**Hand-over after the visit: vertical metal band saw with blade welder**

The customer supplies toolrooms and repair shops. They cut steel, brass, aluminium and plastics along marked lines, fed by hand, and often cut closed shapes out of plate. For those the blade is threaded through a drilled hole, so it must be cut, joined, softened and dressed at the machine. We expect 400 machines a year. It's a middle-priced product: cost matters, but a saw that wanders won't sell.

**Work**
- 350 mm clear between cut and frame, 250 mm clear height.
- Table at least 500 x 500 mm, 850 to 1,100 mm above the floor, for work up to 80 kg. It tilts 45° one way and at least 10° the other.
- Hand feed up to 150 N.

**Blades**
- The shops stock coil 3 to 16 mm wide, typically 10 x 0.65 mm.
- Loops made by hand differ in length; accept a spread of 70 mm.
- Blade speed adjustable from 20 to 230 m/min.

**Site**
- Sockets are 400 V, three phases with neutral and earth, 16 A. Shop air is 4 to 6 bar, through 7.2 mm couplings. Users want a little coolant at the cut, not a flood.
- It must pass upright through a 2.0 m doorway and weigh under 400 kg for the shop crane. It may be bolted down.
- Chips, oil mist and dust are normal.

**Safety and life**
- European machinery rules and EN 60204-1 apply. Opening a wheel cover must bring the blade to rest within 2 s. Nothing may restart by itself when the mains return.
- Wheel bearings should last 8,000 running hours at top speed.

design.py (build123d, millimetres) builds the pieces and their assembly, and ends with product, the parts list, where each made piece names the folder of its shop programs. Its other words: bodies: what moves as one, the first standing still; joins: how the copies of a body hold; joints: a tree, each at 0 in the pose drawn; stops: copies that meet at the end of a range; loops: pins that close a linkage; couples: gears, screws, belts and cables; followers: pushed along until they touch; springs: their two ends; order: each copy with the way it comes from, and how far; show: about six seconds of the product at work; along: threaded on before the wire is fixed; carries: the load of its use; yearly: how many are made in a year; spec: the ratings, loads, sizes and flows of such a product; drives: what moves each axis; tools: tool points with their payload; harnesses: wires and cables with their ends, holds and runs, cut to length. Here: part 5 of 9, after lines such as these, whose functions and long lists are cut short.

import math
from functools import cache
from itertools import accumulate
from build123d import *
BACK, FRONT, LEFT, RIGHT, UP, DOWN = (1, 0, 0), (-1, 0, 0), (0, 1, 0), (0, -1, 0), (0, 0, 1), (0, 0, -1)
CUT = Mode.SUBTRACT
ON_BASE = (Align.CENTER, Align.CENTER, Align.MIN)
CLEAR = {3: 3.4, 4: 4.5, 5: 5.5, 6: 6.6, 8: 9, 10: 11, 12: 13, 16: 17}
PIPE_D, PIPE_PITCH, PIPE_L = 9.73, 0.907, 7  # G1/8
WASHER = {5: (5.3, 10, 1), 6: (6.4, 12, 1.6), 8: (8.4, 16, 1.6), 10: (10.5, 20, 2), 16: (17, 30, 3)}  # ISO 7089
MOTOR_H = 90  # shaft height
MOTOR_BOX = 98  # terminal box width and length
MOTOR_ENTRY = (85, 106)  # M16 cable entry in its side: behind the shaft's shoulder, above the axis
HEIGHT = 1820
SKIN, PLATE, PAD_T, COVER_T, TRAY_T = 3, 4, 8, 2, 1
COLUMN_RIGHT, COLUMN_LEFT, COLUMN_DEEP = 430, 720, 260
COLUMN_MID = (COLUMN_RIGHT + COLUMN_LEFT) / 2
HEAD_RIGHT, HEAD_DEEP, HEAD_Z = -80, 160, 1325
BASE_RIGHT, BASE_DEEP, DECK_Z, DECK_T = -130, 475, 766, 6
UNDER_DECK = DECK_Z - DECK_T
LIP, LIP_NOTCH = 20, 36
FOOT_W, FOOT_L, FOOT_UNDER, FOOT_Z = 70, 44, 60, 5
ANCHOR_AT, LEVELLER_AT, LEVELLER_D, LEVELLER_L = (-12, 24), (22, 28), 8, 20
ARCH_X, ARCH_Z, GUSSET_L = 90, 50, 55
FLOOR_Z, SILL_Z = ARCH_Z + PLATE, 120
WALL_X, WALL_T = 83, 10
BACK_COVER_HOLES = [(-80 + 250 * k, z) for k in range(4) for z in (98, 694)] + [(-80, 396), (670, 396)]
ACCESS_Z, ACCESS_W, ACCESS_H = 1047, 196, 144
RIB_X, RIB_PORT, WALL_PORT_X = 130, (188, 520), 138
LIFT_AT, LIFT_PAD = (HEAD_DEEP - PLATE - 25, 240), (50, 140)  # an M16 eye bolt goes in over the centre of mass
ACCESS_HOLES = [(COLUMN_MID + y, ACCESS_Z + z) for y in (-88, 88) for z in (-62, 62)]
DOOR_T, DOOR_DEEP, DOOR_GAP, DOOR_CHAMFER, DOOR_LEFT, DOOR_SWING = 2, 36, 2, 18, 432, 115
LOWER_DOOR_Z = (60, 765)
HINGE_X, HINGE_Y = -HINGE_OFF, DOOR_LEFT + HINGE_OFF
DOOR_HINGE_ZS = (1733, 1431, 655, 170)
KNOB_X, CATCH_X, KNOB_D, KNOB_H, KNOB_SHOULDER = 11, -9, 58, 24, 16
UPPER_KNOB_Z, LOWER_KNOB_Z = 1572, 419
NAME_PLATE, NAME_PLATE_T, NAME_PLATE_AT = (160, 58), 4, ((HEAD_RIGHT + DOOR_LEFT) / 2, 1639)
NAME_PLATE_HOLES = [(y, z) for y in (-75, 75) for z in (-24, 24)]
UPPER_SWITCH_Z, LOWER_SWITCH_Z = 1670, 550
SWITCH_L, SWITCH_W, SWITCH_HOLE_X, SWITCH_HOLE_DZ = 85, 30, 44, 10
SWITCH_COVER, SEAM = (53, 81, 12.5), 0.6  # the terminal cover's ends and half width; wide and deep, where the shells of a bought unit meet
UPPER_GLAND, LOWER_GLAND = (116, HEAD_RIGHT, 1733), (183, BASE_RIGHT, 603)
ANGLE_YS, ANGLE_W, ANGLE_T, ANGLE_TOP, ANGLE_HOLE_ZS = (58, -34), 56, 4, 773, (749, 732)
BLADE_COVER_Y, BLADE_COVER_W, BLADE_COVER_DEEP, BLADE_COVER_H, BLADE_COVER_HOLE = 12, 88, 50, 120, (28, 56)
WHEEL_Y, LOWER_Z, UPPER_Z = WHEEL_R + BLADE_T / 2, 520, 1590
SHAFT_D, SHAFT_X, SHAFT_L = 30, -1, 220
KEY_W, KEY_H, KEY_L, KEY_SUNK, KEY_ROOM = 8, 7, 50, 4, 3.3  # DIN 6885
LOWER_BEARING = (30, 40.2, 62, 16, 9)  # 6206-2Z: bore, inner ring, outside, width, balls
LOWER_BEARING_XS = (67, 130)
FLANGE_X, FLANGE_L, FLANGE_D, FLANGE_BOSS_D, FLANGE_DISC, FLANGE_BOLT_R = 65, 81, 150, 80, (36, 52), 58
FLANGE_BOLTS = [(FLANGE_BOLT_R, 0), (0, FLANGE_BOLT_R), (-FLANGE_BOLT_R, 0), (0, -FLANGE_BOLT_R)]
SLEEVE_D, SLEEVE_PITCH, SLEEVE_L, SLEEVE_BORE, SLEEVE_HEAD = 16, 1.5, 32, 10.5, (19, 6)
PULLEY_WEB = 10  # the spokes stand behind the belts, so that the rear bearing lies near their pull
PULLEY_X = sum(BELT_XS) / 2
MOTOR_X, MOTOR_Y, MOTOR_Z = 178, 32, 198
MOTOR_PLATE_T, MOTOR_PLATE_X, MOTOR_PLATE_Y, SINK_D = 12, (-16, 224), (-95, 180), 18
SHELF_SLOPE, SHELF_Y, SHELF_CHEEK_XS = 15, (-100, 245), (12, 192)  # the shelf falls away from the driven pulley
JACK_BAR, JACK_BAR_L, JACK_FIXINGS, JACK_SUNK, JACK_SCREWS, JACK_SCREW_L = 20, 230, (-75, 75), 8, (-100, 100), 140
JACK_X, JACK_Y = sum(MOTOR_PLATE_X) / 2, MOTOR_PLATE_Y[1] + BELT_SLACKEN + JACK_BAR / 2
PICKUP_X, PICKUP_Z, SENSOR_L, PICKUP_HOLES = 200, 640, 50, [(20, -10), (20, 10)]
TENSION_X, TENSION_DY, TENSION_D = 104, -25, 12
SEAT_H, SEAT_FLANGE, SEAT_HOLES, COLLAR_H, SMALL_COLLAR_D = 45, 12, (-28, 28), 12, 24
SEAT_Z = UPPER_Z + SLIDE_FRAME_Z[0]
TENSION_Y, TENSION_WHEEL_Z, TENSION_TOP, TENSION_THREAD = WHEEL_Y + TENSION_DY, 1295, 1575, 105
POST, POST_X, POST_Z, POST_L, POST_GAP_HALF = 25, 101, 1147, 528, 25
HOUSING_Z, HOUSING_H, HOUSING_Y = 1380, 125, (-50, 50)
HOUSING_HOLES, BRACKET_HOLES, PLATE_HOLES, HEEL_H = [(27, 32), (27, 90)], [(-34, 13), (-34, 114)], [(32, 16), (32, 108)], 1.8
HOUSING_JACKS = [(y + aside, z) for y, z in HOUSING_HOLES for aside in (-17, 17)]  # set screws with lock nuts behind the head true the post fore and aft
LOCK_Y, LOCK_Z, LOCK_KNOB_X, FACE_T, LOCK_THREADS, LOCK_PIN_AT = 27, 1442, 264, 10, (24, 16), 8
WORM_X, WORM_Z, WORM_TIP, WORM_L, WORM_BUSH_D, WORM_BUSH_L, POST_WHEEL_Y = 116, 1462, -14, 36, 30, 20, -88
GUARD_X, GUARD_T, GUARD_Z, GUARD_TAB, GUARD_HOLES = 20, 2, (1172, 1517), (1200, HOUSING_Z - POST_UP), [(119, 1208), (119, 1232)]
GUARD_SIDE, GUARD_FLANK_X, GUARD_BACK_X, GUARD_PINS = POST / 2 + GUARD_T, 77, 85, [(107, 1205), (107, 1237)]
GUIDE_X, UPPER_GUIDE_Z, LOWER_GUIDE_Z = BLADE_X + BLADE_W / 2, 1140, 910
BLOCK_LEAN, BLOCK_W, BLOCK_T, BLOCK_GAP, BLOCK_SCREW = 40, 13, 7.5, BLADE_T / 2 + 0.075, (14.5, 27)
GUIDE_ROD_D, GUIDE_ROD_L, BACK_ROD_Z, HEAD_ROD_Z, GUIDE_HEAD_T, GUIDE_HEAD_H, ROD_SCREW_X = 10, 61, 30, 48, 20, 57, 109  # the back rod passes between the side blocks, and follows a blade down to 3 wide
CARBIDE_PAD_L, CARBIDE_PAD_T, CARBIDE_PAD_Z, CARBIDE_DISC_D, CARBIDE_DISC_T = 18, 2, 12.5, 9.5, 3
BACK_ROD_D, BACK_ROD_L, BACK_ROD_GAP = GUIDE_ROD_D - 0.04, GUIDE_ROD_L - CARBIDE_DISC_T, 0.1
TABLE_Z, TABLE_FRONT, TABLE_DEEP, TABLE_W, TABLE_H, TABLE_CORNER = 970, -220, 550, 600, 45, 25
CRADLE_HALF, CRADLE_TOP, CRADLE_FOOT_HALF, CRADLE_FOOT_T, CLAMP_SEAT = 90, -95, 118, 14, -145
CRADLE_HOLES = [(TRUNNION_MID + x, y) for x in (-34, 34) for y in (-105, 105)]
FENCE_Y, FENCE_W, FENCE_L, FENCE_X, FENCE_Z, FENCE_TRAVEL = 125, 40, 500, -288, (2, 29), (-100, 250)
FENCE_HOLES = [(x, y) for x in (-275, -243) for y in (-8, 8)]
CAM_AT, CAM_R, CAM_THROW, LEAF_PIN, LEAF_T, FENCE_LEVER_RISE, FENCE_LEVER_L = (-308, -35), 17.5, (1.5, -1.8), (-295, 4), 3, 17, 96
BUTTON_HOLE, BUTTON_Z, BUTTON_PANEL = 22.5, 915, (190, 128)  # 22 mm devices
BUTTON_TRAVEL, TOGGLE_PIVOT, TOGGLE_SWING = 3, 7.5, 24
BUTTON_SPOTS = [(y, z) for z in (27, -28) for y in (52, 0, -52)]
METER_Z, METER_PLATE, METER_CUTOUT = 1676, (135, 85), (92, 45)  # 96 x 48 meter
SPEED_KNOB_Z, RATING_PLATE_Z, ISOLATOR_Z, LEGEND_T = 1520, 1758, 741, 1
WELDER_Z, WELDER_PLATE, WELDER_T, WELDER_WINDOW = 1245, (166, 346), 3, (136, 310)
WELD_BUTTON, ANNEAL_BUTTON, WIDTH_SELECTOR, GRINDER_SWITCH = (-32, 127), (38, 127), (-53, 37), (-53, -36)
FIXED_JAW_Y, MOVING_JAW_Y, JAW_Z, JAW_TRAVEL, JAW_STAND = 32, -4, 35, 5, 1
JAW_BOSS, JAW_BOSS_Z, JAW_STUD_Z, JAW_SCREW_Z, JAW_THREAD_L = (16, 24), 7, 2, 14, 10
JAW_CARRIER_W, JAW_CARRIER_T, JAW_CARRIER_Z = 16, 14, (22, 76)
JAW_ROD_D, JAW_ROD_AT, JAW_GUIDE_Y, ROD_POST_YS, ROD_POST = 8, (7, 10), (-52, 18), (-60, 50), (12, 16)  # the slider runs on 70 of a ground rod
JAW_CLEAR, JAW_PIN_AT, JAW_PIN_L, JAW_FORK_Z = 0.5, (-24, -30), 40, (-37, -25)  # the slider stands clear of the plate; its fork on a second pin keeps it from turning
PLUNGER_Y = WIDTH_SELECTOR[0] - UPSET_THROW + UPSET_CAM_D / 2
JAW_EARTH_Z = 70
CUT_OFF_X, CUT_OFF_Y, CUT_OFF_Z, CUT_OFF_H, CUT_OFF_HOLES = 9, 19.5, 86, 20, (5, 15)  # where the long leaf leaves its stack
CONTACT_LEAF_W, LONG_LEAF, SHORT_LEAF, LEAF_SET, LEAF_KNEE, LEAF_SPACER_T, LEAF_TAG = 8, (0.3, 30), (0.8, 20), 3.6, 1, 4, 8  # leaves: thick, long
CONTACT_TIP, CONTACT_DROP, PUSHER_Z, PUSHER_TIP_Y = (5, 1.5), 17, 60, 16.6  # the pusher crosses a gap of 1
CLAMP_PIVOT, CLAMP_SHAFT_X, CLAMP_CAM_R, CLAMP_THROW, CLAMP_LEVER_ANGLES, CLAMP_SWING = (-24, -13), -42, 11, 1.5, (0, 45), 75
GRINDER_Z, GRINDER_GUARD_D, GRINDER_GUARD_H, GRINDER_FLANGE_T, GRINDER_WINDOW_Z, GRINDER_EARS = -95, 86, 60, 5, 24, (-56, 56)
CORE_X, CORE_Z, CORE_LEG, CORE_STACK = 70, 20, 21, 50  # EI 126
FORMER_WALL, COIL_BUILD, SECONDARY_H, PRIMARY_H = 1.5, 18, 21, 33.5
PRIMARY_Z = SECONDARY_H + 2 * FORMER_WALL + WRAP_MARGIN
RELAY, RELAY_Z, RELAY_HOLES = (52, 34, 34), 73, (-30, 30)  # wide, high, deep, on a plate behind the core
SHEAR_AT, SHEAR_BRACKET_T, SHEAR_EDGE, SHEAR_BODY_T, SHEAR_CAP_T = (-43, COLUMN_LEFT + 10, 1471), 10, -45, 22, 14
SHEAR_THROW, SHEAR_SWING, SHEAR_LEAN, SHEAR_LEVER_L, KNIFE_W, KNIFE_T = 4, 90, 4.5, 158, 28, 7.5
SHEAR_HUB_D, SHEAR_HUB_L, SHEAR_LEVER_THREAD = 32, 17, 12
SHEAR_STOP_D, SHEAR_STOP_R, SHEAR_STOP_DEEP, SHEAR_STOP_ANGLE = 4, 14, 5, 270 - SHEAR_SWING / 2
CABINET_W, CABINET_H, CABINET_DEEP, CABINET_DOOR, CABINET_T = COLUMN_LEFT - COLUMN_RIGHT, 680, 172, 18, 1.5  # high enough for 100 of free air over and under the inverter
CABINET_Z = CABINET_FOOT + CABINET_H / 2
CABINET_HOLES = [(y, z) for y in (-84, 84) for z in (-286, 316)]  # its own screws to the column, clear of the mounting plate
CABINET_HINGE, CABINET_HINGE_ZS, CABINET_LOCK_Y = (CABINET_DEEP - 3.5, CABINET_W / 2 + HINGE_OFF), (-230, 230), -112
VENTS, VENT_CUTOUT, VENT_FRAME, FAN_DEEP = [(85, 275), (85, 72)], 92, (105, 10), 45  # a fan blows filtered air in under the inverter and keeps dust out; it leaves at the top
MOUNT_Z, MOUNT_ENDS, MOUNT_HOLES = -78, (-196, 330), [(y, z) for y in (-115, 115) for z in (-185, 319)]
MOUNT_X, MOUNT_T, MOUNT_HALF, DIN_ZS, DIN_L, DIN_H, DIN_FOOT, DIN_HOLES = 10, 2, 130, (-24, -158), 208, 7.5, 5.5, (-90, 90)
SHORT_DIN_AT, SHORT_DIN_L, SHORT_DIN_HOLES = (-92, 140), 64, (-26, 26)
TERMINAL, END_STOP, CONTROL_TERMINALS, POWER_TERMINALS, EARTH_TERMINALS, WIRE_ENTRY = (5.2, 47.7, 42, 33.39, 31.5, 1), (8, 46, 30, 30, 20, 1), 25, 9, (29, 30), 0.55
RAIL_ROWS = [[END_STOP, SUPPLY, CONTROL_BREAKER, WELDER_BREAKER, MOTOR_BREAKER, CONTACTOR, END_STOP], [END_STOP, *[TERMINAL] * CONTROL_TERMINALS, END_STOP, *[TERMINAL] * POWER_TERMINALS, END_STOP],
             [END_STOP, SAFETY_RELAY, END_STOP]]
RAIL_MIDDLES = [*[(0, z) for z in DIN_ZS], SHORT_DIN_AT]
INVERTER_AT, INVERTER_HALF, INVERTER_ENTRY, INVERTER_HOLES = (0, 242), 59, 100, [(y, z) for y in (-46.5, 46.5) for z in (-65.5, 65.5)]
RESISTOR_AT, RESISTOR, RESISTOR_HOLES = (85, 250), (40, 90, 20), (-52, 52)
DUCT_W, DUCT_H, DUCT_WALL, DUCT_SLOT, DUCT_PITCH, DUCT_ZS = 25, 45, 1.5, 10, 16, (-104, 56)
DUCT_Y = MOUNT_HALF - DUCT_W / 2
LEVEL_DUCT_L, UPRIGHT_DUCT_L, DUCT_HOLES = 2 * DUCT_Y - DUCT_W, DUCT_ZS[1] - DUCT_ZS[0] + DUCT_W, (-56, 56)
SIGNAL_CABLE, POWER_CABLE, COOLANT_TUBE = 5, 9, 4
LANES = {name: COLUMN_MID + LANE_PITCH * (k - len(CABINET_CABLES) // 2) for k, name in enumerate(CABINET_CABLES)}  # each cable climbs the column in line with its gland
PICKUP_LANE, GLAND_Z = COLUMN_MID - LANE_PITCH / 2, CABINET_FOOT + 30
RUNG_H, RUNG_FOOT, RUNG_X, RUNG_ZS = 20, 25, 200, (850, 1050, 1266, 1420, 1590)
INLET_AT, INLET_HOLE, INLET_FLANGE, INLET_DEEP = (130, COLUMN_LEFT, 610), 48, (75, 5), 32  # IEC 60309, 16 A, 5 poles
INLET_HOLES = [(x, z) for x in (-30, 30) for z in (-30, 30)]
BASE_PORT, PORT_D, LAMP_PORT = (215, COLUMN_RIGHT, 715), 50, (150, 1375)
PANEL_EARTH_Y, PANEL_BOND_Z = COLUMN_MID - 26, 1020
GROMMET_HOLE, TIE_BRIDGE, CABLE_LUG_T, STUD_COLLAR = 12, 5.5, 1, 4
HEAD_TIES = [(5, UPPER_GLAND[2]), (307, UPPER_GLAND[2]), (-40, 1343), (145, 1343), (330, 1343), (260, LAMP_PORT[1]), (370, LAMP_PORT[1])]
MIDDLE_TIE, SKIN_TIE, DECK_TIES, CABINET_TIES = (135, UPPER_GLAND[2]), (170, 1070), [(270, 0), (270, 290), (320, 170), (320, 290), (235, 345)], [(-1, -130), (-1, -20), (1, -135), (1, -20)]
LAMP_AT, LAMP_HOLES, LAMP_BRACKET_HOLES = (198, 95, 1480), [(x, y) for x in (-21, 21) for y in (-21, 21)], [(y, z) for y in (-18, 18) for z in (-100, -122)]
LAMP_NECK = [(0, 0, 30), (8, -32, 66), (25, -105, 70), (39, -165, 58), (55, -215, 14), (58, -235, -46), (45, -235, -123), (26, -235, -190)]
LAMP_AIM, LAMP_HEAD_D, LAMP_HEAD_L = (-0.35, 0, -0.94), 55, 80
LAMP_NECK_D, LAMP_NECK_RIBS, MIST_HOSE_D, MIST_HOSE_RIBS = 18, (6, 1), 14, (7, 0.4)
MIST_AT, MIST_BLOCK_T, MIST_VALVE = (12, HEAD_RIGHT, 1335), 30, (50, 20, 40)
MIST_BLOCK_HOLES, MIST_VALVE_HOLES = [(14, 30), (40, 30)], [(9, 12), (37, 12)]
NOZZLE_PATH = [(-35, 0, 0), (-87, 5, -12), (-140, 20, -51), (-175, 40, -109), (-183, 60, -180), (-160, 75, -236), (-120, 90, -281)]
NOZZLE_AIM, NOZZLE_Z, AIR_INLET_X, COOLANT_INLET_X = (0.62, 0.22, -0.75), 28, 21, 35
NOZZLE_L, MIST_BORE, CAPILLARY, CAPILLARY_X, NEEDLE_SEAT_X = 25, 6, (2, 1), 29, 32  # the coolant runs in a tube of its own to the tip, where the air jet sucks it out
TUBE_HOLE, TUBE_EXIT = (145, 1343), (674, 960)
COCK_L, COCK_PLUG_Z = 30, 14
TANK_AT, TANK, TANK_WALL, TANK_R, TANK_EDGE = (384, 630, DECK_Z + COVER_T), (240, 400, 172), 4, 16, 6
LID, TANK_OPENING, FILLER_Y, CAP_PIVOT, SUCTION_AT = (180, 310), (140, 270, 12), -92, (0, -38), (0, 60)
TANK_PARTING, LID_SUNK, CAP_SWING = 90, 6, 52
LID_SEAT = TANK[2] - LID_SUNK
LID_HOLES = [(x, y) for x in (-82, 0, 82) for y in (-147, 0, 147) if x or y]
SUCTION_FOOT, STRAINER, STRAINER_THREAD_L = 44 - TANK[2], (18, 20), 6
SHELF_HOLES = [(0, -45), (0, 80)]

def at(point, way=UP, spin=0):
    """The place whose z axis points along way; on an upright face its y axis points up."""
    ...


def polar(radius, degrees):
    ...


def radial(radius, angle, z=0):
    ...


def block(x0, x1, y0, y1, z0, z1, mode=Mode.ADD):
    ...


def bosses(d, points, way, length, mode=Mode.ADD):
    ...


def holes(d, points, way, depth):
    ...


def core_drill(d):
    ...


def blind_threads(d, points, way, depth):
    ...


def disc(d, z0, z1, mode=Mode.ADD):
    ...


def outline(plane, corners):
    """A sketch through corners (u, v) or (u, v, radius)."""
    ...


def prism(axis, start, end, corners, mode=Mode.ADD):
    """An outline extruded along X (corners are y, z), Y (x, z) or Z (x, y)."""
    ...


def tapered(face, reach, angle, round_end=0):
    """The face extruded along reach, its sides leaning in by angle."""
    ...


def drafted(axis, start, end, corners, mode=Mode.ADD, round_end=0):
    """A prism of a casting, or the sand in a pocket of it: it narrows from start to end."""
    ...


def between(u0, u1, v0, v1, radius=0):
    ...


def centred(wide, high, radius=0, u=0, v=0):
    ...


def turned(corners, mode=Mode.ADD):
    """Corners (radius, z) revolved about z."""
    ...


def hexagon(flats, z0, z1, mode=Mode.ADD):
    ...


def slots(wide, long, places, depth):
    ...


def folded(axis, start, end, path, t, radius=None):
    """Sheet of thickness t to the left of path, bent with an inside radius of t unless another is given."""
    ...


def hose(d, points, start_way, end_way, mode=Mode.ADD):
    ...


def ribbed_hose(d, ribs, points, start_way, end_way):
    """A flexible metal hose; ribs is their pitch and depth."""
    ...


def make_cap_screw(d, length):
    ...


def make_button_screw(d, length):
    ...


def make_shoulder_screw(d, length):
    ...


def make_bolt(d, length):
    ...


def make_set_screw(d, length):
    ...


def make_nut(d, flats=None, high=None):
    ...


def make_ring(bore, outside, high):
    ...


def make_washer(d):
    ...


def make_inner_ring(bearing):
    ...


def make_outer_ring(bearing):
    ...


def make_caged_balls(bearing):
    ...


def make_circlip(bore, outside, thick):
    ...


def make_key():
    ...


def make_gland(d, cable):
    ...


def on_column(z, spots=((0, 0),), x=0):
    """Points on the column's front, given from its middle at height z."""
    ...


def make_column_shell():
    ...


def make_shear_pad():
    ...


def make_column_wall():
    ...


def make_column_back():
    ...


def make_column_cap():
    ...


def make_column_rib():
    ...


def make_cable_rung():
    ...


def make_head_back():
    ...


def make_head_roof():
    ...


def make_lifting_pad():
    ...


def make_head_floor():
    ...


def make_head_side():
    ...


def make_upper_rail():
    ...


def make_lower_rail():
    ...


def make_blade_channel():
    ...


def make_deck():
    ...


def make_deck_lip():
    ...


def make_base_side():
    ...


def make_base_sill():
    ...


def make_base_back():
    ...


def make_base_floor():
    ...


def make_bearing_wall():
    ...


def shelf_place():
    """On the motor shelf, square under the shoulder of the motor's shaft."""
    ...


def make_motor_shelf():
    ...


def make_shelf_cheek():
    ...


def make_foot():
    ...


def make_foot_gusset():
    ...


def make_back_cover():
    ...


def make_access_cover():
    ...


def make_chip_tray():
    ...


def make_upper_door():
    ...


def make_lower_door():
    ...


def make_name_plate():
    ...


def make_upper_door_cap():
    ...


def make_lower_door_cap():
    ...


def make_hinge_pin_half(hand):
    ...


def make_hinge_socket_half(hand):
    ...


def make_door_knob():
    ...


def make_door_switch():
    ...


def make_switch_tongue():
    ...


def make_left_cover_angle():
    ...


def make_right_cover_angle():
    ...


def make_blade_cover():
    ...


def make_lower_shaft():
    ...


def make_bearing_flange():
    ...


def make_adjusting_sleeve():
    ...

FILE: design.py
@cache
def make_rail_device(wide, high, deep, nose, shoulder, poles):
    with BuildPart() as device:  # its lips take the rail's flanges
        half = [(17.6, 0), (17.6, -1.2), (16, -1.2), (16, -DIN_FOOT), (high / 2, -DIN_FOOT), (high / 2, shoulder), (nose / 2, shoulder), (nose / 2, deep)]
        prism("X", -wide / 2, wide / 2, [(hand * y, DIN_FOOT + z) for hand in (1, -1) for y, z in half[::hand]])
        with Locations((0, 0, DIN_FOOT + WIRE_ENTRY * shoulder)), GridLocations(wide / poles, high, poles, 2):
            Box(wide / poles / 2, 16, 8, mode=CUT)
    return device.part


def make_inverter():
    with BuildPart() as inverter:
        prism("Z", 0, 3, centred(105, 143))
        prism("Y", -INVERTER_HALF, INVERTER_HALF, [(-52.5, 3), (52.5, 3), (52.5, 156, 4), (-52.5, 156, 4)])
        with Locations((0, 0, 28)):
            with GridLocations(13, 1, 7, 1):
                Box(7.5, 120, 46, mode=CUT)
        prism("Z", 156, 158, centred(70, 47, 2, 0, 26))
        holes(CLEAR[5], [(x, y, 0) for x, y in INVERTER_HOLES], UP, 3)
    return inverter.part


def make_braking_resistor():
    wide, long, high = RESISTOR
    with BuildPart() as resistor:
        prism("Y", -long / 2, long / 2, [(-wide / 2, 0), (wide / 2, 0), (wide / 2, high, 2), (-wide / 2, high, 2)])
        prism("Z", 0, 2, centred(16, long + 26, 3))
        holes(CLEAR[4], [(0, y, 0) for y in RESISTOR_HOLES], UP, 2)
    return resistor.part


def filter_grille(deep):
    """A slatted frame that holds a filter mat, and snaps into the cabinet's side; the mat isn't drawn."""
    (wide, high), half = VENT_FRAME, VENT_CUTOUT / 2 - 0.1
    prism("Z", 0, high, centred(wide, wide, 4))
    prism("Z", -deep, 0, centred(2 * half, 2 * half, 2))
    prism("Z", -deep, high - 2, centred(2 * half - 4, 2 * half - 4, 2), CUT)
    slots(5, 80, GridLocations(0, 10, 1, 8).locations, high)
    for hand in (-1, 1):
        prism("X", -10, 10, [(hand * half, -CABINET_T), (hand * (half + 0.7), -CABINET_T), (hand * half, -CABINET_T - 4)])


def make_outlet_filter():
    with BuildPart() as grille:
        filter_grille(10)
    return grille.part


def make_filter_fan():
    with BuildPart() as fan:
        filter_grille(FAN_DEEP)
        disc(36, -FAN_DEEP, 25 - FAN_DEEP)
        with Locations((0, 0, -FAN_DEEP)), PolarLocations(0, 2, angular_range=180):
            Box(VENT_CUTOUT - 2, 5, 3, align=ON_BASE)
    return fan.part


@cache
def make_duct(long):
    half, inner, top = DUCT_W / 2, DUCT_W / 2 - DUCT_WALL, DUCT_H - DUCT_WALL
    side = [(half, 0), (half, top), (inner - 0.6, top), (inner - 0.6, top - 2), (inner, top - 2), (inner, DUCT_WALL)]
    with BuildPart() as duct:
        prism("X", -long / 2, long / 2, side + [(-y, z) for y, z in side[::-1]])
        with Locations((0, 0, 5)), GridLocations(DUCT_PITCH, 0, int(long // DUCT_PITCH), 1):
            Box(DUCT_SLOT, DUCT_W, DUCT_H, align=ON_BASE, mode=CUT)
        holes(CLEAR[4], [(x, 0, 0) for x in DUCT_HOLES], UP, DUCT_WALL)
    return duct.part


@cache
def make_duct_cover(long):
    inner, top = DUCT_W / 2 - DUCT_WALL, DUCT_H - DUCT_WALL
    side = [(DUCT_W / 2, DUCT_H), (DUCT_W / 2, top), (inner - 0.6, top), (inner - 0.6, top - 2), (inner - 0.1, top - 2), (inner - 0.8, top - 4), (inner - 1.6, top - 4), (inner - 1.6, top)]
    with BuildPart() as cover:
        prism("X", -long / 2, long / 2, side + [(-y, z) for y, z in side[::-1]])
    return cover.part


def make_mains_inlet():
    wide, thick = INLET_FLANGE
    earth, *lives = [(*polar(26.5 / 2, 270 + 72 * k), thick + 10) for k in range(5)]
    with BuildPart() as inlet:  # IEC 60309, 16 A, 3P + N + E, earth and key at 6 o'clock
        prism("Z", 0, thick, centred(wide, wide, 6))
        disc(INLET_HOLE - 1, -INLET_DEEP, 0)
        disc(56, thick, thick + 47)
        block(-2.5, 2.5, -31.5, -27, thick, thick + 47)
        disc(49.5, thick + 10, thick + 47, CUT)
        bosses(7, [earth], UP, 36)
        bosses(5, lives, UP, 36)
        holes(CLEAR[5], [(x, y, 0) for x, y in INLET_HOLES], UP, thick)
    return inlet.part


@cache
def make_earth_stud():
    with BuildPart() as stud:
        disc(14, 0, STUD_COLLAR)
        disc(6, 0, STUD_COLLAR + 10)
    return stud.part


@cache
def make_tie_mount():
    with BuildPart() as mount:
        prism("Z", 0, 1.5, centred(25, 25, 2))
        block(-4, 4, -5, 5, 1.5, TIE_BRIDGE)
        block(-2.5, 2.5, -5, 5, 1.5, 3.8, CUT)
    return mount.part


# Lamp
def make_lamp_bracket():
    wall = HEAD_DEEP - LAMP_AT[0]
    with BuildPart() as bracket:
        folded("Y", -30, 30, [(30, 0), (wall, 0), (wall, -134)], SKIN)
        holes(CLEAR[6], [(wall, y, z) for y, z in LAMP_BRACKET_HOLES], BACK, SKIN)
        holes(5, [(x, y, 0) for x, y in LAMP_HOLES], DOWN, SKIN)
        holes(12, [(0, 0, 0)], DOWN, SKIN)
    return bracket.part


def make_lamp_arm():
    with BuildPart() as arm:
        prism("Z", 0, 4, centred(56, 56, 5))
        turned([(0, 4), (21, 4), (16, LAMP_NECK[0][2], 3), (0, LAMP_NECK[0][2])])
        holes(CLEAR[5], [(x, y, 0) for x, y in LAMP_HOLES], UP, 4)
        ribbed_hose(LAMP_NECK_D, LAMP_NECK_RIBS, LAMP_NECK, UP, LAMP_AIM)
    return arm.part


def make_lamp_head():
    radius = LAMP_HEAD_D / 2
    with BuildPart() as head:
        turned([(0, 0), (radius, 0, 3), (radius, LAMP_HEAD_L), (radius - 3, LAMP_HEAD_L), (radius - 3, LAMP_HEAD_L - 6), (radius - 5, LAMP_HEAD_L - 6), (8, 45), (0, 45)])
        turned(between(radius - SEAM, radius, 5, 5 + SEAM), CUT)  # seam of the end cap
        bosses(9, [(0, 18, 0)], DOWN, 3)  # its switch
    return head.part


def make_lamp_glass():
    with BuildPart() as glass:
        disc(LAMP_HEAD_D - 6, LAMP_HEAD_L - 6, LAMP_HEAD_L - 3)
    return glass.part


# Mist unit and tank
def make_valve_block():
    with BuildPart() as spacer:
        prism("Z", 0, MIST_BLOCK_T, between(2, MIST_VALVE[0], -5, 49, 2))
        with Locations(*[(x, y, MIST_BLOCK_T) for x, y in MIST_BLOCK_HOLES]):
            CounterBoreHole(CLEAR[5] / 2, 5, MIST_BLOCK_T / 2)
        blind_threads(4, [(x, y, MIST_BLOCK_T) for x, y in MIST_VALVE_HOLES], DOWN, 9)
    return spacer.part


def make_mist_valve():
    long, thick, high = MIST_VALVE
    with BuildPart() as valve:
        prism("Z", -thick / 2, thick / 2, between(0, long, 0, high, 2))
        with Locations(*[(x, y, thick / 2) for x, y in MIST_VALVE_HOLES]):
            CounterBoreHole(CLEAR[4] / 2, 4.5, 7)
        bosses(9, [(COOLANT_INLET_X, high, 0)], LEFT, 10)  # push-in 4
        for d, depth in ((MIST_BORE, AIR_INLET_X + 2), (CAPILLARY[0], CAPILLARY_X), (1.2, NEEDLE_SEAT_X)):  # passages
            holes(d, [(0, NOZZLE_Z, 0)], BACK, depth)
        holes(core_drill(5), [(NEEDLE_SEAT_X, NOZZLE_Z, 0)], BACK, long)
        holes(4, [(AIR_INLET_X, 0, 0)], LEFT, NOZZLE_Z)
        holes(2.5, [(COOLANT_INLET_X, NOZZLE_Z, 0)], LEFT, high)
        holes(PIPE_D, [(0, NOZZLE_Z, 0)], BACK, PIPE_L + 1.5)  # G1/8 ports
        holes(PIPE_D, [(AIR_INLET_X, 0, 0)], LEFT, PIPE_L + 1.5)
        holes(5, [(long, NOZZLE_Z, 0)], FRONT, 13)
    return valve.part


def make_mist_needle():
    with BuildPart() as needle:
        turned([(0, -19), (1.2, -17), (1.2, -10), (2.5, -10), (2.5, 9), (6, 9), (6, 18, 1), (0, 18)])
    return needle.part


def make_air_cock():
    with BuildPart() as cock:
        hexagon(17, 0, COCK_L)
        disc(PIPE_D, -PIPE_L, 0)  # G1/8 male and port
        disc(PIPE_D, COCK_L - PIPE_L - 1.5, COCK_L, CUT)
        bosses(12, [(0, 0, COCK_PLUG_Z)], FRONT, 15)
        disc(4, -PIPE_L, COCK_L, CUT)
        holes(8.05, [(5, 0, COCK_PLUG_Z)], FRONT, 20)
    return cock.part


def make_air_cock_lever():
    with BuildPart() as lever:
        prism("X", -21, -15, [(-7, 7, 4), (7, 7, 4), (5, 54, 3), (-5, 54, 3)])
        bosses(8, [(4.9, 0, COCK_PLUG_Z)], FRONT, 21)
        disc(4, 0, COCK_L, CUT)
    return lever.part


def make_air_plug():
    with BuildPart() as plug:  # quick coupling, nominal bore 7.2, G1/8 male
        turned([(0, -PIPE_L), (PIPE_D / 2, -PIPE_L), (PIPE_D / 2, 1), (6, 1), (6, 14), (4.7, 15), (4.7, 18), (6, 19), (6, 22), (5, 23), (5, 30), (0, 30)])
        hexagon(14, 0, 7)
        Hole(2)
    return plug.part


def make_mist_hose():
    with BuildPart() as arm:
        bosses(MIST_HOSE_D + 1, [(0, 0, 0)], FRONT, -NOZZLE_PATH[0][0])
        ribbed_hose(MIST_HOSE_D, MIST_HOSE_RIBS, NOZZLE_PATH, FRONT, NOZZLE_AIM)
        bosses(PIPE_D, [(0, 0, 0)], BACK, PIPE_L)  # G1/8 male
        holes(MIST_BORE, [(PIPE_L, 0, 0)], FRONT, PIPE_L - NOZZLE_PATH[0][0])
        hose(MIST_BORE, NOZZLE_PATH, FRONT, NOZZLE_AIM, CUT)
    return arm.part


def make_mist_capillary():
    start, (outside, bore) = (CAPILLARY_X, 0, 0), CAPILLARY
    with BuildPart() as tube:
        with BuildLine() as path:
            Line(start, NOZZLE_PATH[0])
            Spline(*NOZZLE_PATH, tangents=(FRONT, NOZZLE_AIM), tangent_scalars=(1, 1))
            Line(NOZZLE_PATH[-1], Vector(NOZZLE_PATH[-1]) + Vector(NOZZLE_AIM).normalized() * (NOZZLE_L + 0.5))
        with BuildSketch(Plane(at(start, FRONT))):
            Circle(outside / 2)
            Circle(bore / 2, mode=CUT)
        sweep(path=path.wire())
    return tube.part


def make_mist_nozzle():
    with BuildPart() as nozzle:
        turned([(MIST_BORE / 2, 0), (6.5, 0), (6.5, 17), (3, NOZZLE_L), (1.4, NOZZLE_L), (MIST_BORE / 2, 17)])
    return nozzle.part


def tank_body(inset=0):
    wide, long, high = TANK
    end = [(long / 2 + 40, -40, 20), (long / 2 + 40, 108 + 1.25 * inset, 20), (long / 2 - 20 - inset, 63 + inset / 2, TANK_EDGE + 2 + inset), (long / 2 - 20 - inset, 13 + inset, TANK_EDGE + 2 - inset)]
    with BuildPart() as recess:  # a grip at each end, joined by a channel under the floor
        prism("X", -45 - inset, 45 + inset, end + [(-y, z, radius) for y, z, radius in end[::-1]])
        fillet(recess.faces().filter_by(Axis.X).edges(), TANK_EDGE + inset)
    with BuildPart() as beads:  # one stiffens each side
        bosses(20 + 2 * inset, [(hand * (wide / 2 + 3), 0, -10) for hand in (-1, 1)], UP, 72 + inset)
        fillet(beads.edges().group_by(Axis.Z)[-1], 8 + inset)
    with BuildPart() as lid_seat:
        floor = outline(Plane.XY.offset(LID_SEAT - inset), centred(LID[0] + 2 + 0.8 * inset, LID[1] + 2 + 0.8 * inset, 4 + 0.4 * inset))
        add(tapered(floor.face(), Vector(0, 0, 2 * LID_SUNK), -45))
    with BuildPart() as body:
        for z in (inset, high - inset):
            drafted("Z", TANK_PARTING, z, centred(wide - 2 * inset, long - 2 * inset, TANK_R + TANK_WALL - inset), round_end=TANK_R - inset)
        for hollow in (recess, beads, lid_seat):
            add(hollow.part, mode=CUT)
            fillet(body.edges(Select.NEW), TANK_EDGE - inset)
    return body.part


def make_tank():
    outside, inside = tank_body(), tank_body(TANK_WALL)
    with BuildPart() as tank:
        add(outside)
        add(inside, mode=CUT)
        prism("Z", LID_SEAT - TANK_WALL, LID_SEAT, centred(*TANK_OPENING), CUT)
        holes(6, [(x, y, LID_SEAT) for x, y in LID_HOLES], DOWN, TANK_WALL)
    return tank.part


def make_tank_lid():
    with BuildPart() as lid:
        prism("Z", 0, COVER_T, centred(*LID, 3))
        holes(CLEAR[5], [(x, y, 0) for x, y in LID_HOLES], UP, COVER_T)
        holes(70, [(0, FILLER_Y, 0)], UP, COVER_T)
        holes(CLEAR[4], [(*CAP_PIVOT, 0)], UP, COVER_T)
        holes(6.2, [(*SUCTION_AT, 0)], UP, COVER_T)
    return lid.part


def make_filler_cap():
    with BuildPart() as cap:
        bosses(96, [(0, FILLER_Y - CAP_PIVOT[1], 0)], UP, COVER_T)
        prism("Z", 0, COVER_T, between(-9, 9, -20, 9, 8))
        Hole(CLEAR[4] / 2)
    return cap.part


def make_suction_pipe():
    with BuildPart() as pipe:
        turned([(1.25, SUCTION_FOOT), (2.5, SUCTION_FOOT), (2.5, -7), (3, -7), (3, 0), (4.5, 0), (4.5, 8), (1.25, 8)])
    return pipe.part


def make_strainer():
    d, long = STRAINER
    with BuildPart() as strainer:
        turned([(0, -long), (d / 2, -long, 2), (d / 2, 0), (0, 0)])
        hexagon(10, 0, STRAINER_THREAD_L)
        disc(d - 3, 1.5 - long, -2, CUT)
        disc(5, -2, STRAINER_THREAD_L, CUT)
        slots(1, long - 8, [radial(0, angle, -long / 2) * Rot(0, 0, 90) for angle in range(0, 360, 30)], d)
    return strainer.part


def make_tank_shelf():
    half = TANK[0] / 2 + 1 + COVER_T
    with BuildPart() as shelf:
        folded("Y", 40 - TANK[1] / 2, TANK[1] / 2 - 25, [(-half, 38), (-half, 0), (half, 0), (half, 38)], COVER_T)
        holes(CLEAR[6], [(x, y, 0) for x, y in SHELF_HOLES], UP, COVER_T)
    return shelf.part


# Places of the modules
FRAME = Location()
TABLE = Pos(0, 0, TABLE_Z)
FENCE = Pos(0, FENCE_Y, TABLE_Z)
TENSIONER = Pos(0, WHEEL_Y, UPPER_Z)
THRUST_BEARINGS = [at((TENSION_X, TENSION_Y, z), way) for z, way in ((SEAT_Z, UP), (SEAT_Z - SEAT_H, DOWN))]
HOUSING = Pos(POST_X, 0, HOUSING_Z)
MOTOR_PLATE = shelf_place()
MOTOR = MOTOR_PLATE * at((0, 0, MOTOR_PLATE_T), UP, 180)
MOTOR_GLAND = MOTOR * at((-MOTOR_ENTRY[0], -MOTOR_BOX / 2, MOTOR_H + MOTOR_ENTRY[1]), RIGHT)
PICKUP = Pos(PICKUP_X, WHEEL_Y, UNDER_DECK)
WELDER = Pos(0, COLUMN_MID, WELDER_Z)
CORE = WELDER * Pos(CORE_X, 0, CORE_Z)
FORMER = CORE * Pos(CORE_STACK / 2, 0, -1.5 * CORE_LEG)
COIL_FACE = CORE_STACK / 2 + FORMER_WALL + COIL_BUILD
CUT_OUT = FORMER * at((COIL_FACE, 14, PRIMARY_Z + PRIMARY_H / 2), BACK, 90)
CUT_OFF = WELDER * Pos(CUT_OFF_X, CUT_OFF_Y, CUT_OFF_Z)
CUT_OFF_LAYERS = [CUT_OFF * Pos(0, -y, 0) for y in accumulate((LONG_LEAF[0], LEAF_SPACER_T, SHORT_LEAF[0], LEAF_SPACER_T))]
LEAF_BLADE = CUT_OFF * Pos(0, 0, -LEAF_KNEE) * Rot(-LEAF_SET, 0, 0)
PUSHER = WELDER * at((CUT_OFF_X, PUSHER_TIP_Y, PUSHER_Z), RIGHT)
JAW_EARTH = WELDER * at((JAW_CARRIER_T, MOVING_JAW_Y, JAW_EARTH_Z), BACK)
PLUNGER = WELDER * at((JAW_ROD_AT[0], PLUNGER_Y, WIDTH_SELECTOR[1]), LEFT)
WELD_RELAY = CORE * at((CORE_STACK, 0, RELAY_Z), FRONT)
JAW_STUDS = [WELDER * at((JAW_CARRIER_T, y, JAW_Z + JAW_STUD_Z), BACK) for y in (FIXED_JAW_Y, MOVING_JAW_Y)]
ROD_POSTS = [WELDER * Pos(0, y, z) for y, z in (*[(y, JAW_ROD_AT[1]) for y in ROD_POST_YS], JAW_PIN_AT)]
GRINDER = WELDER * at((0, 0, GRINDER_Z), FRONT)
SHEAR = Pos(SHEAR_AT)
SHEAR_AXLE = at(SHEAR_AT, RIGHT)
SHEAR_LEVER_SEAT = radial(SHEAR_HUB_D / 2 - SHEAR_LEVER_THREAD, 90 + SHEAR_LEAN, SHEAR_CAP_T + 8)
SHEAR_STOP_SEAT = radial(SHEAR_STOP_R - 10, SHEAR_STOP_ANGLE, SHEAR_CAP_T - 2.5)
SHEAR_LEVER = SHEAR_AXLE * SHEAR_LEVER_SEAT
CABINET = Pos(COLUMN_DEEP, COLUMN_MID, CABINET_Z)
CABINET_LOCK = CABINET * at((CABINET_DEEP + CABINET_DOOR, CABINET_LOCK_Y, 0), BACK)
OUTLET_FILTER, FILTER_FAN = [CABINET * at((x, CABINET_W / 2, z), LEFT) for x, z in VENTS]
MOUNT = CABINET * at((MOUNT_X + MOUNT_T, 0, MOUNT_Z), BACK)
INLET = at(INLET_AT, LEFT)
LAMP = Pos(LAMP_AT)
MIST_BLOCK = at(MIST_AT, RIGHT)
MIST = MIST_BLOCK * Pos(0, 0, MIST_BLOCK_T + MIST_VALVE[1] / 2)
MIST_HOSE = Pos((MIST * Pos(0, NOZZLE_Z, 0)).position)
AIR_INLET = at((MIST * Pos(AIR_INLET_X, 0, 0)).position, DOWN)
TANK_TOP = Pos(TANK_AT) * Pos(0, 0, LID_SEAT)
METER = at((-COVER_T, COLUMN_MID, METER_Z), FRONT)
SENSOR = at((PULLEY_X + PULLEY_WEB + 9, WHEEL_Y, PICKUP_Z), BACK)
ISOLATOR = at((0, COLUMN_MID, ISOLATOR_Z), FRONT)
SPEED_KNOB = at((SKIN, COLUMN_MID, SPEED_KNOB_Z), FRONT)
SELECTOR = WELDER * at((0, *WIDTH_SELECTOR), FRONT)
TOGGLE = WELDER * at((0, *GRINDER_SWITCH), FRONT)
TOGGLE_LEVER = TOGGLE * Pos(0, 0, TOGGLE_PIVOT) * Rot(TOGGLE_SWING / 2, 0, 0)
FEET = [Plane((BASE_DEEP / 2 + end * (BASE_DEEP - FOOT_W) / 2, y, FOOT_Z / 2), x_dir=(end, 0, 0), z_dir=(0, 0, end * side)).location
        for end in (-1, 1) for y, side in ((BASE_RIGHT, -1), (COLUMN_LEFT, 1))]
LEVELLERS = [tuple((foot * Pos(LEVELLER_AT)).position)[:2] for foot in FEET]
KNOBS = [at((KNOB_X, HEAD_RIGHT, UPPER_KNOB_Z), RIGHT), at((KNOB_X, BASE_RIGHT, LOWER_KNOB_Z), RIGHT)]
JACK_NUTS = [*[MOTOR_PLATE * at((JACK_X + x, JACK_Y + JACK_BAR / 2, JACK_BAR / 2), LEFT) for x in JACK_SCREWS], *[at((HEAD_DEEP, y, HOUSING_Z + z), BACK) for y, z in HOUSING_JACKS]]
SWITCHES = [at((0, HEAD_RIGHT, UPPER_SWITCH_Z), RIGHT), at((0, BASE_RIGHT, LOWER_SWITCH_Z), RIGHT)]
GUIDES = [Pos(GUIDE_X, 0, UPPER_GUIDE_Z), Pos(GUIDE_X, 0, LOWER_GUIDE_Z) * Rot(180, 0, 0)]
SIDE_BLOCKS = [guide * at((-BLOCK_T / 2, 0, 0), UP, spin) for guide in GUIDES for spin in (0, 180)]
BACK_RODS = [guide * at((BACK_ROD_GAP + CARBIDE_DISC_T, 0, BACK_ROD_Z), BACK) for guide in GUIDES]
JAWS = [WELDER * Pos(-WELDER_T - JAW_STAND, y, JAW_Z) for y in (FIXED_JAW_Y, MOVING_JAW_Y)]
CLAMPS = [jaw * at((CLAMP_SHAFT_X, 0, 0), UP, angle) for jaw, angle in zip(JAWS, CLAMP_LEVER_ANGLES)]
START, RUN, PILOT, KEY, STOP, EMERGENCY = [at(point, FRONT) for point in on_column(BUTTON_Z, BUTTON_SPOTS)]
WELD, ANNEAL = [at(point, FRONT) for point in on_column(WELDER_Z, (WELD_BUTTON, ANNEAL_BUTTON))]
ON_PANEL, ON_WELDER, ON_LEGEND = Pos(0, 0, COVER_T), Pos(0, 0, WELDER_T), Pos(0, 0, LEGEND_T)
FENCE_CAM = FENCE * Pos(CAM_AT[0], 0, CAM_AT[1])
FENCE_LEVER = FENCE_CAM * Rot(0, FENCE_LEVER_RISE - 90, 0) * Pos(0, 0, 5)
SIDE_GROMMET = at((TUBE_HOLE[0], HEAD_RIGHT, TUBE_HOLE[1]), LEFT)
GROMMETS = [*[at((WALL_PORT_X, COLUMN_RIGHT, z), LEFT) for z in (TUBE_HOLE[1], LAMP_PORT[1], UPPER_GLAND[2])], at((COLUMN_DEEP, *TUBE_EXIT), FRONT), at((HEAD_DEEP, *LAMP_PORT), FRONT)]
CABINET_GLANDS = {name: at((COLUMN_DEEP + CABINET_T, y, GLAND_Z), BACK) for name, y in LANES.items()}
TIE_MOUNTS = [*[("Head back-1", at((HEAD_DEEP - PLATE, y, z), FRONT)) for y, z in HEAD_TIES], ("Column shell-1", at((SKIN_TIE[0], COLUMN_LEFT - SKIN, SKIN_TIE[1]), RIGHT, 90)),
              *[("Deck-1", at((x, y, UNDER_DECK), DOWN, 90)) for x, y in DECK_TIES],
              *[("Cabinet-1", CABINET * at((MOUNT_X + MOUNT_T + INVERTER_ENTRY, hand * (CABINET_W / 2 - CABINET_T), MOUNT_Z + z), (0, -hand, 0), 90)) for hand, z in CABINET_TIES],
              ("Head back-1", at((HEAD_DEEP - PLATE, *MIDDLE_TIE), FRONT))]
EARTH_STUDS = [*[("Column shell-1", at(point, BACK)) for point in on_column(ISOLATOR_Z, [(70, -25), (70, 15)], SKIN)], ("Welder plate-1", WELDER * at((0, -55, 88), BACK)),
               ("Mounting plate-1", MOUNT * Pos(119, 295)), ("Cabinet door-1", CABINET * at((CABINET_DEEP + CABINET_DOOR - CABINET_T, 100, 100), FRONT)),
               ("Button panel-1", at((0, PANEL_EARTH_Y, BUTTON_Z), BACK)), ("Mounting plate-1", MOUNT * Pos(-118, -132)), ("Cabinet-1", CABINET * at((CABINET_T, -120, MOUNT_Z - 246), BACK)),
               ("Column shell-1", at((SKIN, PANEL_EARTH_Y, PANEL_BOND_Z), BACK))]
LEVEL_DUCTS, UPRIGHT_DUCTS = [Pos(0, z) for z in DUCT_ZS], [Pos(hand * DUCT_Y, sum(DUCT_ZS) / 2) * Rot(0, 0, 90) for hand in (-1, 1)]
DUCT_SCREWS = [duct * Pos(x, 0, DUCT_WALL) for duct in LEVEL_DUCTS + UPRIGHT_DUCTS for x in DUCT_HOLES]

DIN_SCREWS = [Pos(y + aside, z, 1) for (y, z), fixings in zip(RAIL_MIDDLES, (DIN_HOLES, DIN_HOLES, SHORT_DIN_HOLES)) for aside in fixings]
END_STOPS = [(row, k) for row, devices in enumerate(RAIL_ROWS) for k, device in enumerate(devices) if device == END_STOP]

# Seats of the screws that have washers
BACK_COVER_SEATS = [at((BASE_DEEP + COVER_T, y, z), BACK) for y, z in BACK_COVER_HOLES]
ANGLE_SEATS = [at((-DOOR_DEEP - ANGLE_T, y, z), FRONT) for y in ANGLE_YS for z in ANGLE_HOLE_ZS]
SCREW_SEAT_SEATS = [at((TENSION_X, TENSION_Y + y, SEAT_Z - SEAT_FLANGE), DOWN) for y in SEAT_HOLES]
GEAR_BRACKET_SEATS = [HOUSING * at((-FACE_T, y, z), FRONT) for y, z in BRACKET_HOLES]
GUARD_SEATS = [at((x, hand * GUARD_SIDE, z), (0, hand, 0)) for hand in (-1, 1) for x, z in GUARD_HOLES]
SIDE_BLOCK_SEATS = [guide * at((-BLOCK_T, hand * BLOCK_SCREW[0], BLOCK_SCREW[1]), FRONT) for guide in GUIDES for hand in (1, -1)]
CRADLE_SEATS = [Pos(x, y, DECK_Z + CRADLE_FOOT_T) for x, y in CRADLE_HOLES]
FENCE_SEATS = [FENCE * Pos(x, y, FENCE_Z[1]) for x, y in FENCE_HOLES]
CABINET_SEATS = [CABINET * at((CABINET_T, y, z), BACK) for y, z in CABINET_HOLES]
MOUNT_SEATS = [MOUNT * Pos(y, z) for y, z in MOUNT_HOLES]


def on_washer(place, d):
    return place * Pos(0, 0, WASHER[d][2])


def on_lower_shaft(x):
    return at((x, WHEEL_Y, LOWER_Z), BACK)


def on_upper_axle(x):
    return at((x, WHEEL_Y, UPPER_Z), BACK)


def on_motor(x):
    return at((x, MOTOR_Y, MOTOR_Z), BACK, SHELF_SLOPE)


def on_tension_screw(z, way=UP):
    return at((TENSION_X, TENSION_Y, z), way)


def on_worm(y):
    return at((WORM_X, y, WORM_Z), RIGHT)


def on_rail(row, k):
    """The place of the k-th device of a row that is packed about the rail's middle."""
    widths = [device[0] for device in RAIL_ROWS[row]]
    return MOUNT * Pos(RAIL_MIDDLES[row]) * Pos(sum(widths[:k]) + widths[k] / 2 - sum(widths) / 2, 0, DIN_H - DIN_FOOT)


def on_terminal(n):
    """An end stop parts the 24 V terminals from those on the mains."""
    return on_rail(1, n + (n > CONTROL_TERMINALS))


if __name__ == "__main__":
    foot, gusset, upper_cap, lower_cap, key = make_foot(), make_foot_gusset(), make_upper_door_cap(), make_lower_door_cap(), make_key()
    over_key = KEY_H - KEY_SUNK
    assembly = Compound(children=[
        FRAME * make_base_floor(),  # Base floor-1
        FRAME * make_column_shell(),  # Column shell-1
        Pos(SHEAR_AT[0], COLUMN_LEFT - SKIN, SHEAR_AT[2]) * make_shear_pad(),  # Shear pad-1
        FRAME * make_column_wall(),  # Column wall-1
        FRAME * make_column_back(),  # Column back-1
        FRAME * make_column_cap(),  # Column cap-1
        FRAME * make_column_rib(),  # Column rib-1
        *[at((RUNG_X, COLUMN_MID, z), BACK) * make_cable_rung() for z in RUNG_ZS],  # Cable rung
        FRAME * make_head_back(),  # Head back-1
        FRAME * make_head_roof(),  # Head roof-1
        Pos(*LIFT_AT, HEIGHT - SKIN) * make_lifting_pad(),  # Lifting pad-1
        FRAME * make_head_floor(),  # Head floor-1
        FRAME * make_head_side(),  # Head side-1
        FRAME * make_upper_rail(),  # Upper rail-1
        FRAME * make_lower_rail(),  # Lower rail-1
        FRAME * make_blade_channel(),  # Blade channel-1
        FRAME * make_deck(),  # Deck-1
        FRAME * make_deck_lip(),  # Deck lip-1
        FRAME * make_base_side(),  # Base side-1
        FRAME * make_base_sill(),  # Base sill-1
        FRAME * make_base_back(),  # Base back-1
        FRAME * make_bearing_wall(),  # Bearing wall-1
        MOTOR_PLATE * make_motor_shelf(),  # Motor shelf-1
        *[Pos(MOTOR_X + x, 0, 0) * make_shelf_cheek() for x in SHELF_CHEEK_XS],  # Shelf cheek
        *[place * foot for place in FEET],  # Foot tab
        *[Pos(x, y, FOOT_Z) * gusset for x in (ARCH_X - SKIN / 2, BASE_DEEP - ARCH_X + SKIN / 2) for y in (BASE_RIGHT + SKIN + GUSSET_L / 2, COLUMN_LEFT - SKIN - GUSSET_L / 2)],  # Foot gusset
        *[Pos(x, y, LEVELLER_L) * make_set_screw(LEVELLER_D, LEVELLER_L) for x, y in LEVELLERS],  # Levelling screw
        *[Pos(x, y, FOOT_Z) * make_nut(LEVELLER_D) for x, y in LEVELLERS],  # Levelling nut
        Pos(BASE_DEEP, 0, 0) * make_back_cover(),  # Back cover-1
        *[place * make_washer(6) for place in BACK_COVER_SEATS],  # Back cover washer
        *[on_washer(place, 6) * make_cap_screw(6, 12) for place in BACK_COVER_SEATS],  # Back cover screw
        Pos(COLUMN_DEEP, COLUMN_MID, ACCESS_Z) * make_access_cover(),  # Access cover-1
        *[at((COLUMN_DEEP + COVER_T, y, z), BACK) * make_button_screw(5, 10) for y, z in ACCESS_HOLES],  # Access cover screw
        Pos((SKIN + WALL_X) / 2, (BASE_RIGHT + LIP + COLUMN_RIGHT) / 2, FLOOR_Z) * make_chip_tray(),  # Chip tray-1

        FRAME * make_upper_door(),  # Upper door-1
        FRAME * make_lower_door(),  # Lower door-1
        at((-DOOR_DEEP, *NAME_PLATE_AT), FRONT) * make_name_plate(),  # Name plate-1
        *[at((-DOOR_DEEP, *NAME_PLATE_AT), FRONT) * Pos(x, y, NAME_PLATE_T) * make_button_screw(3, 8) for x, y in NAME_PLATE_HOLES],  # Name plate screw
        *[Pos(0, 0, z) * upper_cap for z in (HEAD_Z, HEIGHT - DOOR_T)],  # Upper door cap
        *[Pos(0, 0, z) * lower_cap for z in (LOWER_DOOR_Z[0], LOWER_DOOR_Z[1] - DOOR_T)],  # Lower door cap
        *[Pos(HINGE_X, HINGE_Y, z) * make_hinge_pin_half(1) for z in DOOR_HINGE_ZS],  # Hinge pin half
        *[at((HINGE_X, HINGE_Y, z), UP, -90) * make_hinge_socket_half(1) for z in DOOR_HINGE_ZS],  # Hinge socket half
        *[CABINET * at((*CABINET_HINGE, z), UP, -90) * make_hinge_pin_half(-1) for z in CABINET_HINGE_ZS],  # Cabinet hinge pin half
        *[CABINET * at((*CABINET_HINGE, z), UP, -90) * make_hinge_socket_half(-1) for z in CABINET_HINGE_ZS],  # Cabinet hinge socket half
        *[place * Pos(0, 0, 0.05) * make_door_knob() for place in KNOBS],  # Door knob
        *[place * Pos(0, 0, KNOB_SHOULDER - 0.5) * make_ring(8.2, 13.5, 0.5) for place in KNOBS],  # Knob wave washer
        *[place * make_shoulder_screw(8, KNOB_SHOULDER) for place in KNOBS],  # Knob screw
        *[place * at((0, 0, -SKIN), DOWN, 30) * make_nut(6) for place in KNOBS],  # Knob nut
        *[place * Pos(CATCH_X - KNOB_X, 0, 0) * make_cap_screw(6, 10) for place in KNOBS],  # Catch screw
        *[place * at((CATCH_X - KNOB_X, 0, -DOOR_T), DOWN, 30) * make_nut(6) for place in KNOBS],  # Catch nut
        *[place * make_door_switch() for place in SWITCHES],  # Door switch
        *[place * Pos(SWITCH_HOLE_X, y, 24) * make_cap_screw(4, 30) for place in SWITCHES for y in (-SWITCH_HOLE_DZ, SWITCH_HOLE_DZ)],  # Door switch screw
        *[place * make_switch_tongue() for place in SWITCHES],  # Switch tongue
        *[place * Pos(CATCH_X, y, 2) * make_button_screw(4, 6) for place in SWITCHES for y in (-SWITCH_HOLE_DZ, SWITCH_HOLE_DZ)],  # Tongue screw
        *[place * at((SWITCH_L, 0, SWITCH_W / 2), BACK) * make_gland(12, SIGNAL_CABLE) for place in SWITCHES],  # Switch gland
        *[at(point, RIGHT) * make_gland(12, SIGNAL_CABLE) for point in (UPPER_GLAND, LOWER_GLAND)],  # Frame gland
        *[at(point, LEFT) * Pos(0, 0, SKIN) * make_nut(12, 17, 5) for point in (UPPER_GLAND, LOWER_GLAND)],  # Gland nut
        Pos(0, ANGLE_YS[0], ANGLE_TOP) * make_left_cover_angle(),  # Left cover angle-1
        Pos(0, ANGLE_YS[1], ANGLE_TOP) * make_right_cover_angle(),  # Right cover angle-1
        *[place * make_washer(5) for place in ANGLE_SEATS],  # Angle washer
        *[on_washer(place, 5) * make_cap_screw(5, 16) for place in ANGLE_SEATS],  # Angle screw
        *[at((DOOR_T - DOOR_DEEP, y, z), BACK) * make_nut(5) for y in ANGLE_YS for z in ANGLE_HOLE_ZS],  # Angle nut
        Pos(0, BLADE_COVER_Y, ANGLE_TOP) * make_blade_cover(),  # Blade cover-1
        *[Pos(BLADE_COVER_HOLE[0], BLADE_COVER_Y + hand * BLADE_COVER_HOLE[1], ANGLE_TOP + COVER_T) * make_cap_screw(6, 8) for hand in (-1, 1)],  # Blade cover screw

        on_lower_shaft(FLANGE_X) * make_bearing_flange(),  # Bearing flange-1
        *[on_lower_shaft(x) * make_outer_ring(LOWER_BEARING) for x in LOWER_BEARING_XS],  # Lower bearing outer ring
        *[on_lower_shaft(x) * make_caged_balls(LOWER_BEARING) for x in LOWER_BEARING_XS],  # Lower bearing balls
        *[on_lower_shaft(x) * make_inner_ring(LOWER_BEARING) for x in LOWER_BEARING_XS],  # Lower bearing inner ring
        *[on_lower_shaft(x) * make_circlip(54, 65, 2) for x in (LOWER_BEARING_XS[0] + LOWER_BEARING[3], LOWER_BEARING_XS[1] - 2)],  # Bore circlip
        *[on_lower_shaft(WALL_X + WALL_T) * Pos(*point) * make_adjusting_sleeve() for point in FLANGE_BOLTS],  # Adjusting sleeve
        *[on_lower_shaft(WALL_X + WALL_T + SLEEVE_L) * Pos(*point) * make_bolt(10, 45) for point in FLANGE_BOLTS],  # Flange bolt
        on_lower_shaft(SHAFT_X) * make_lower_shaft(),  # Lower shaft-1
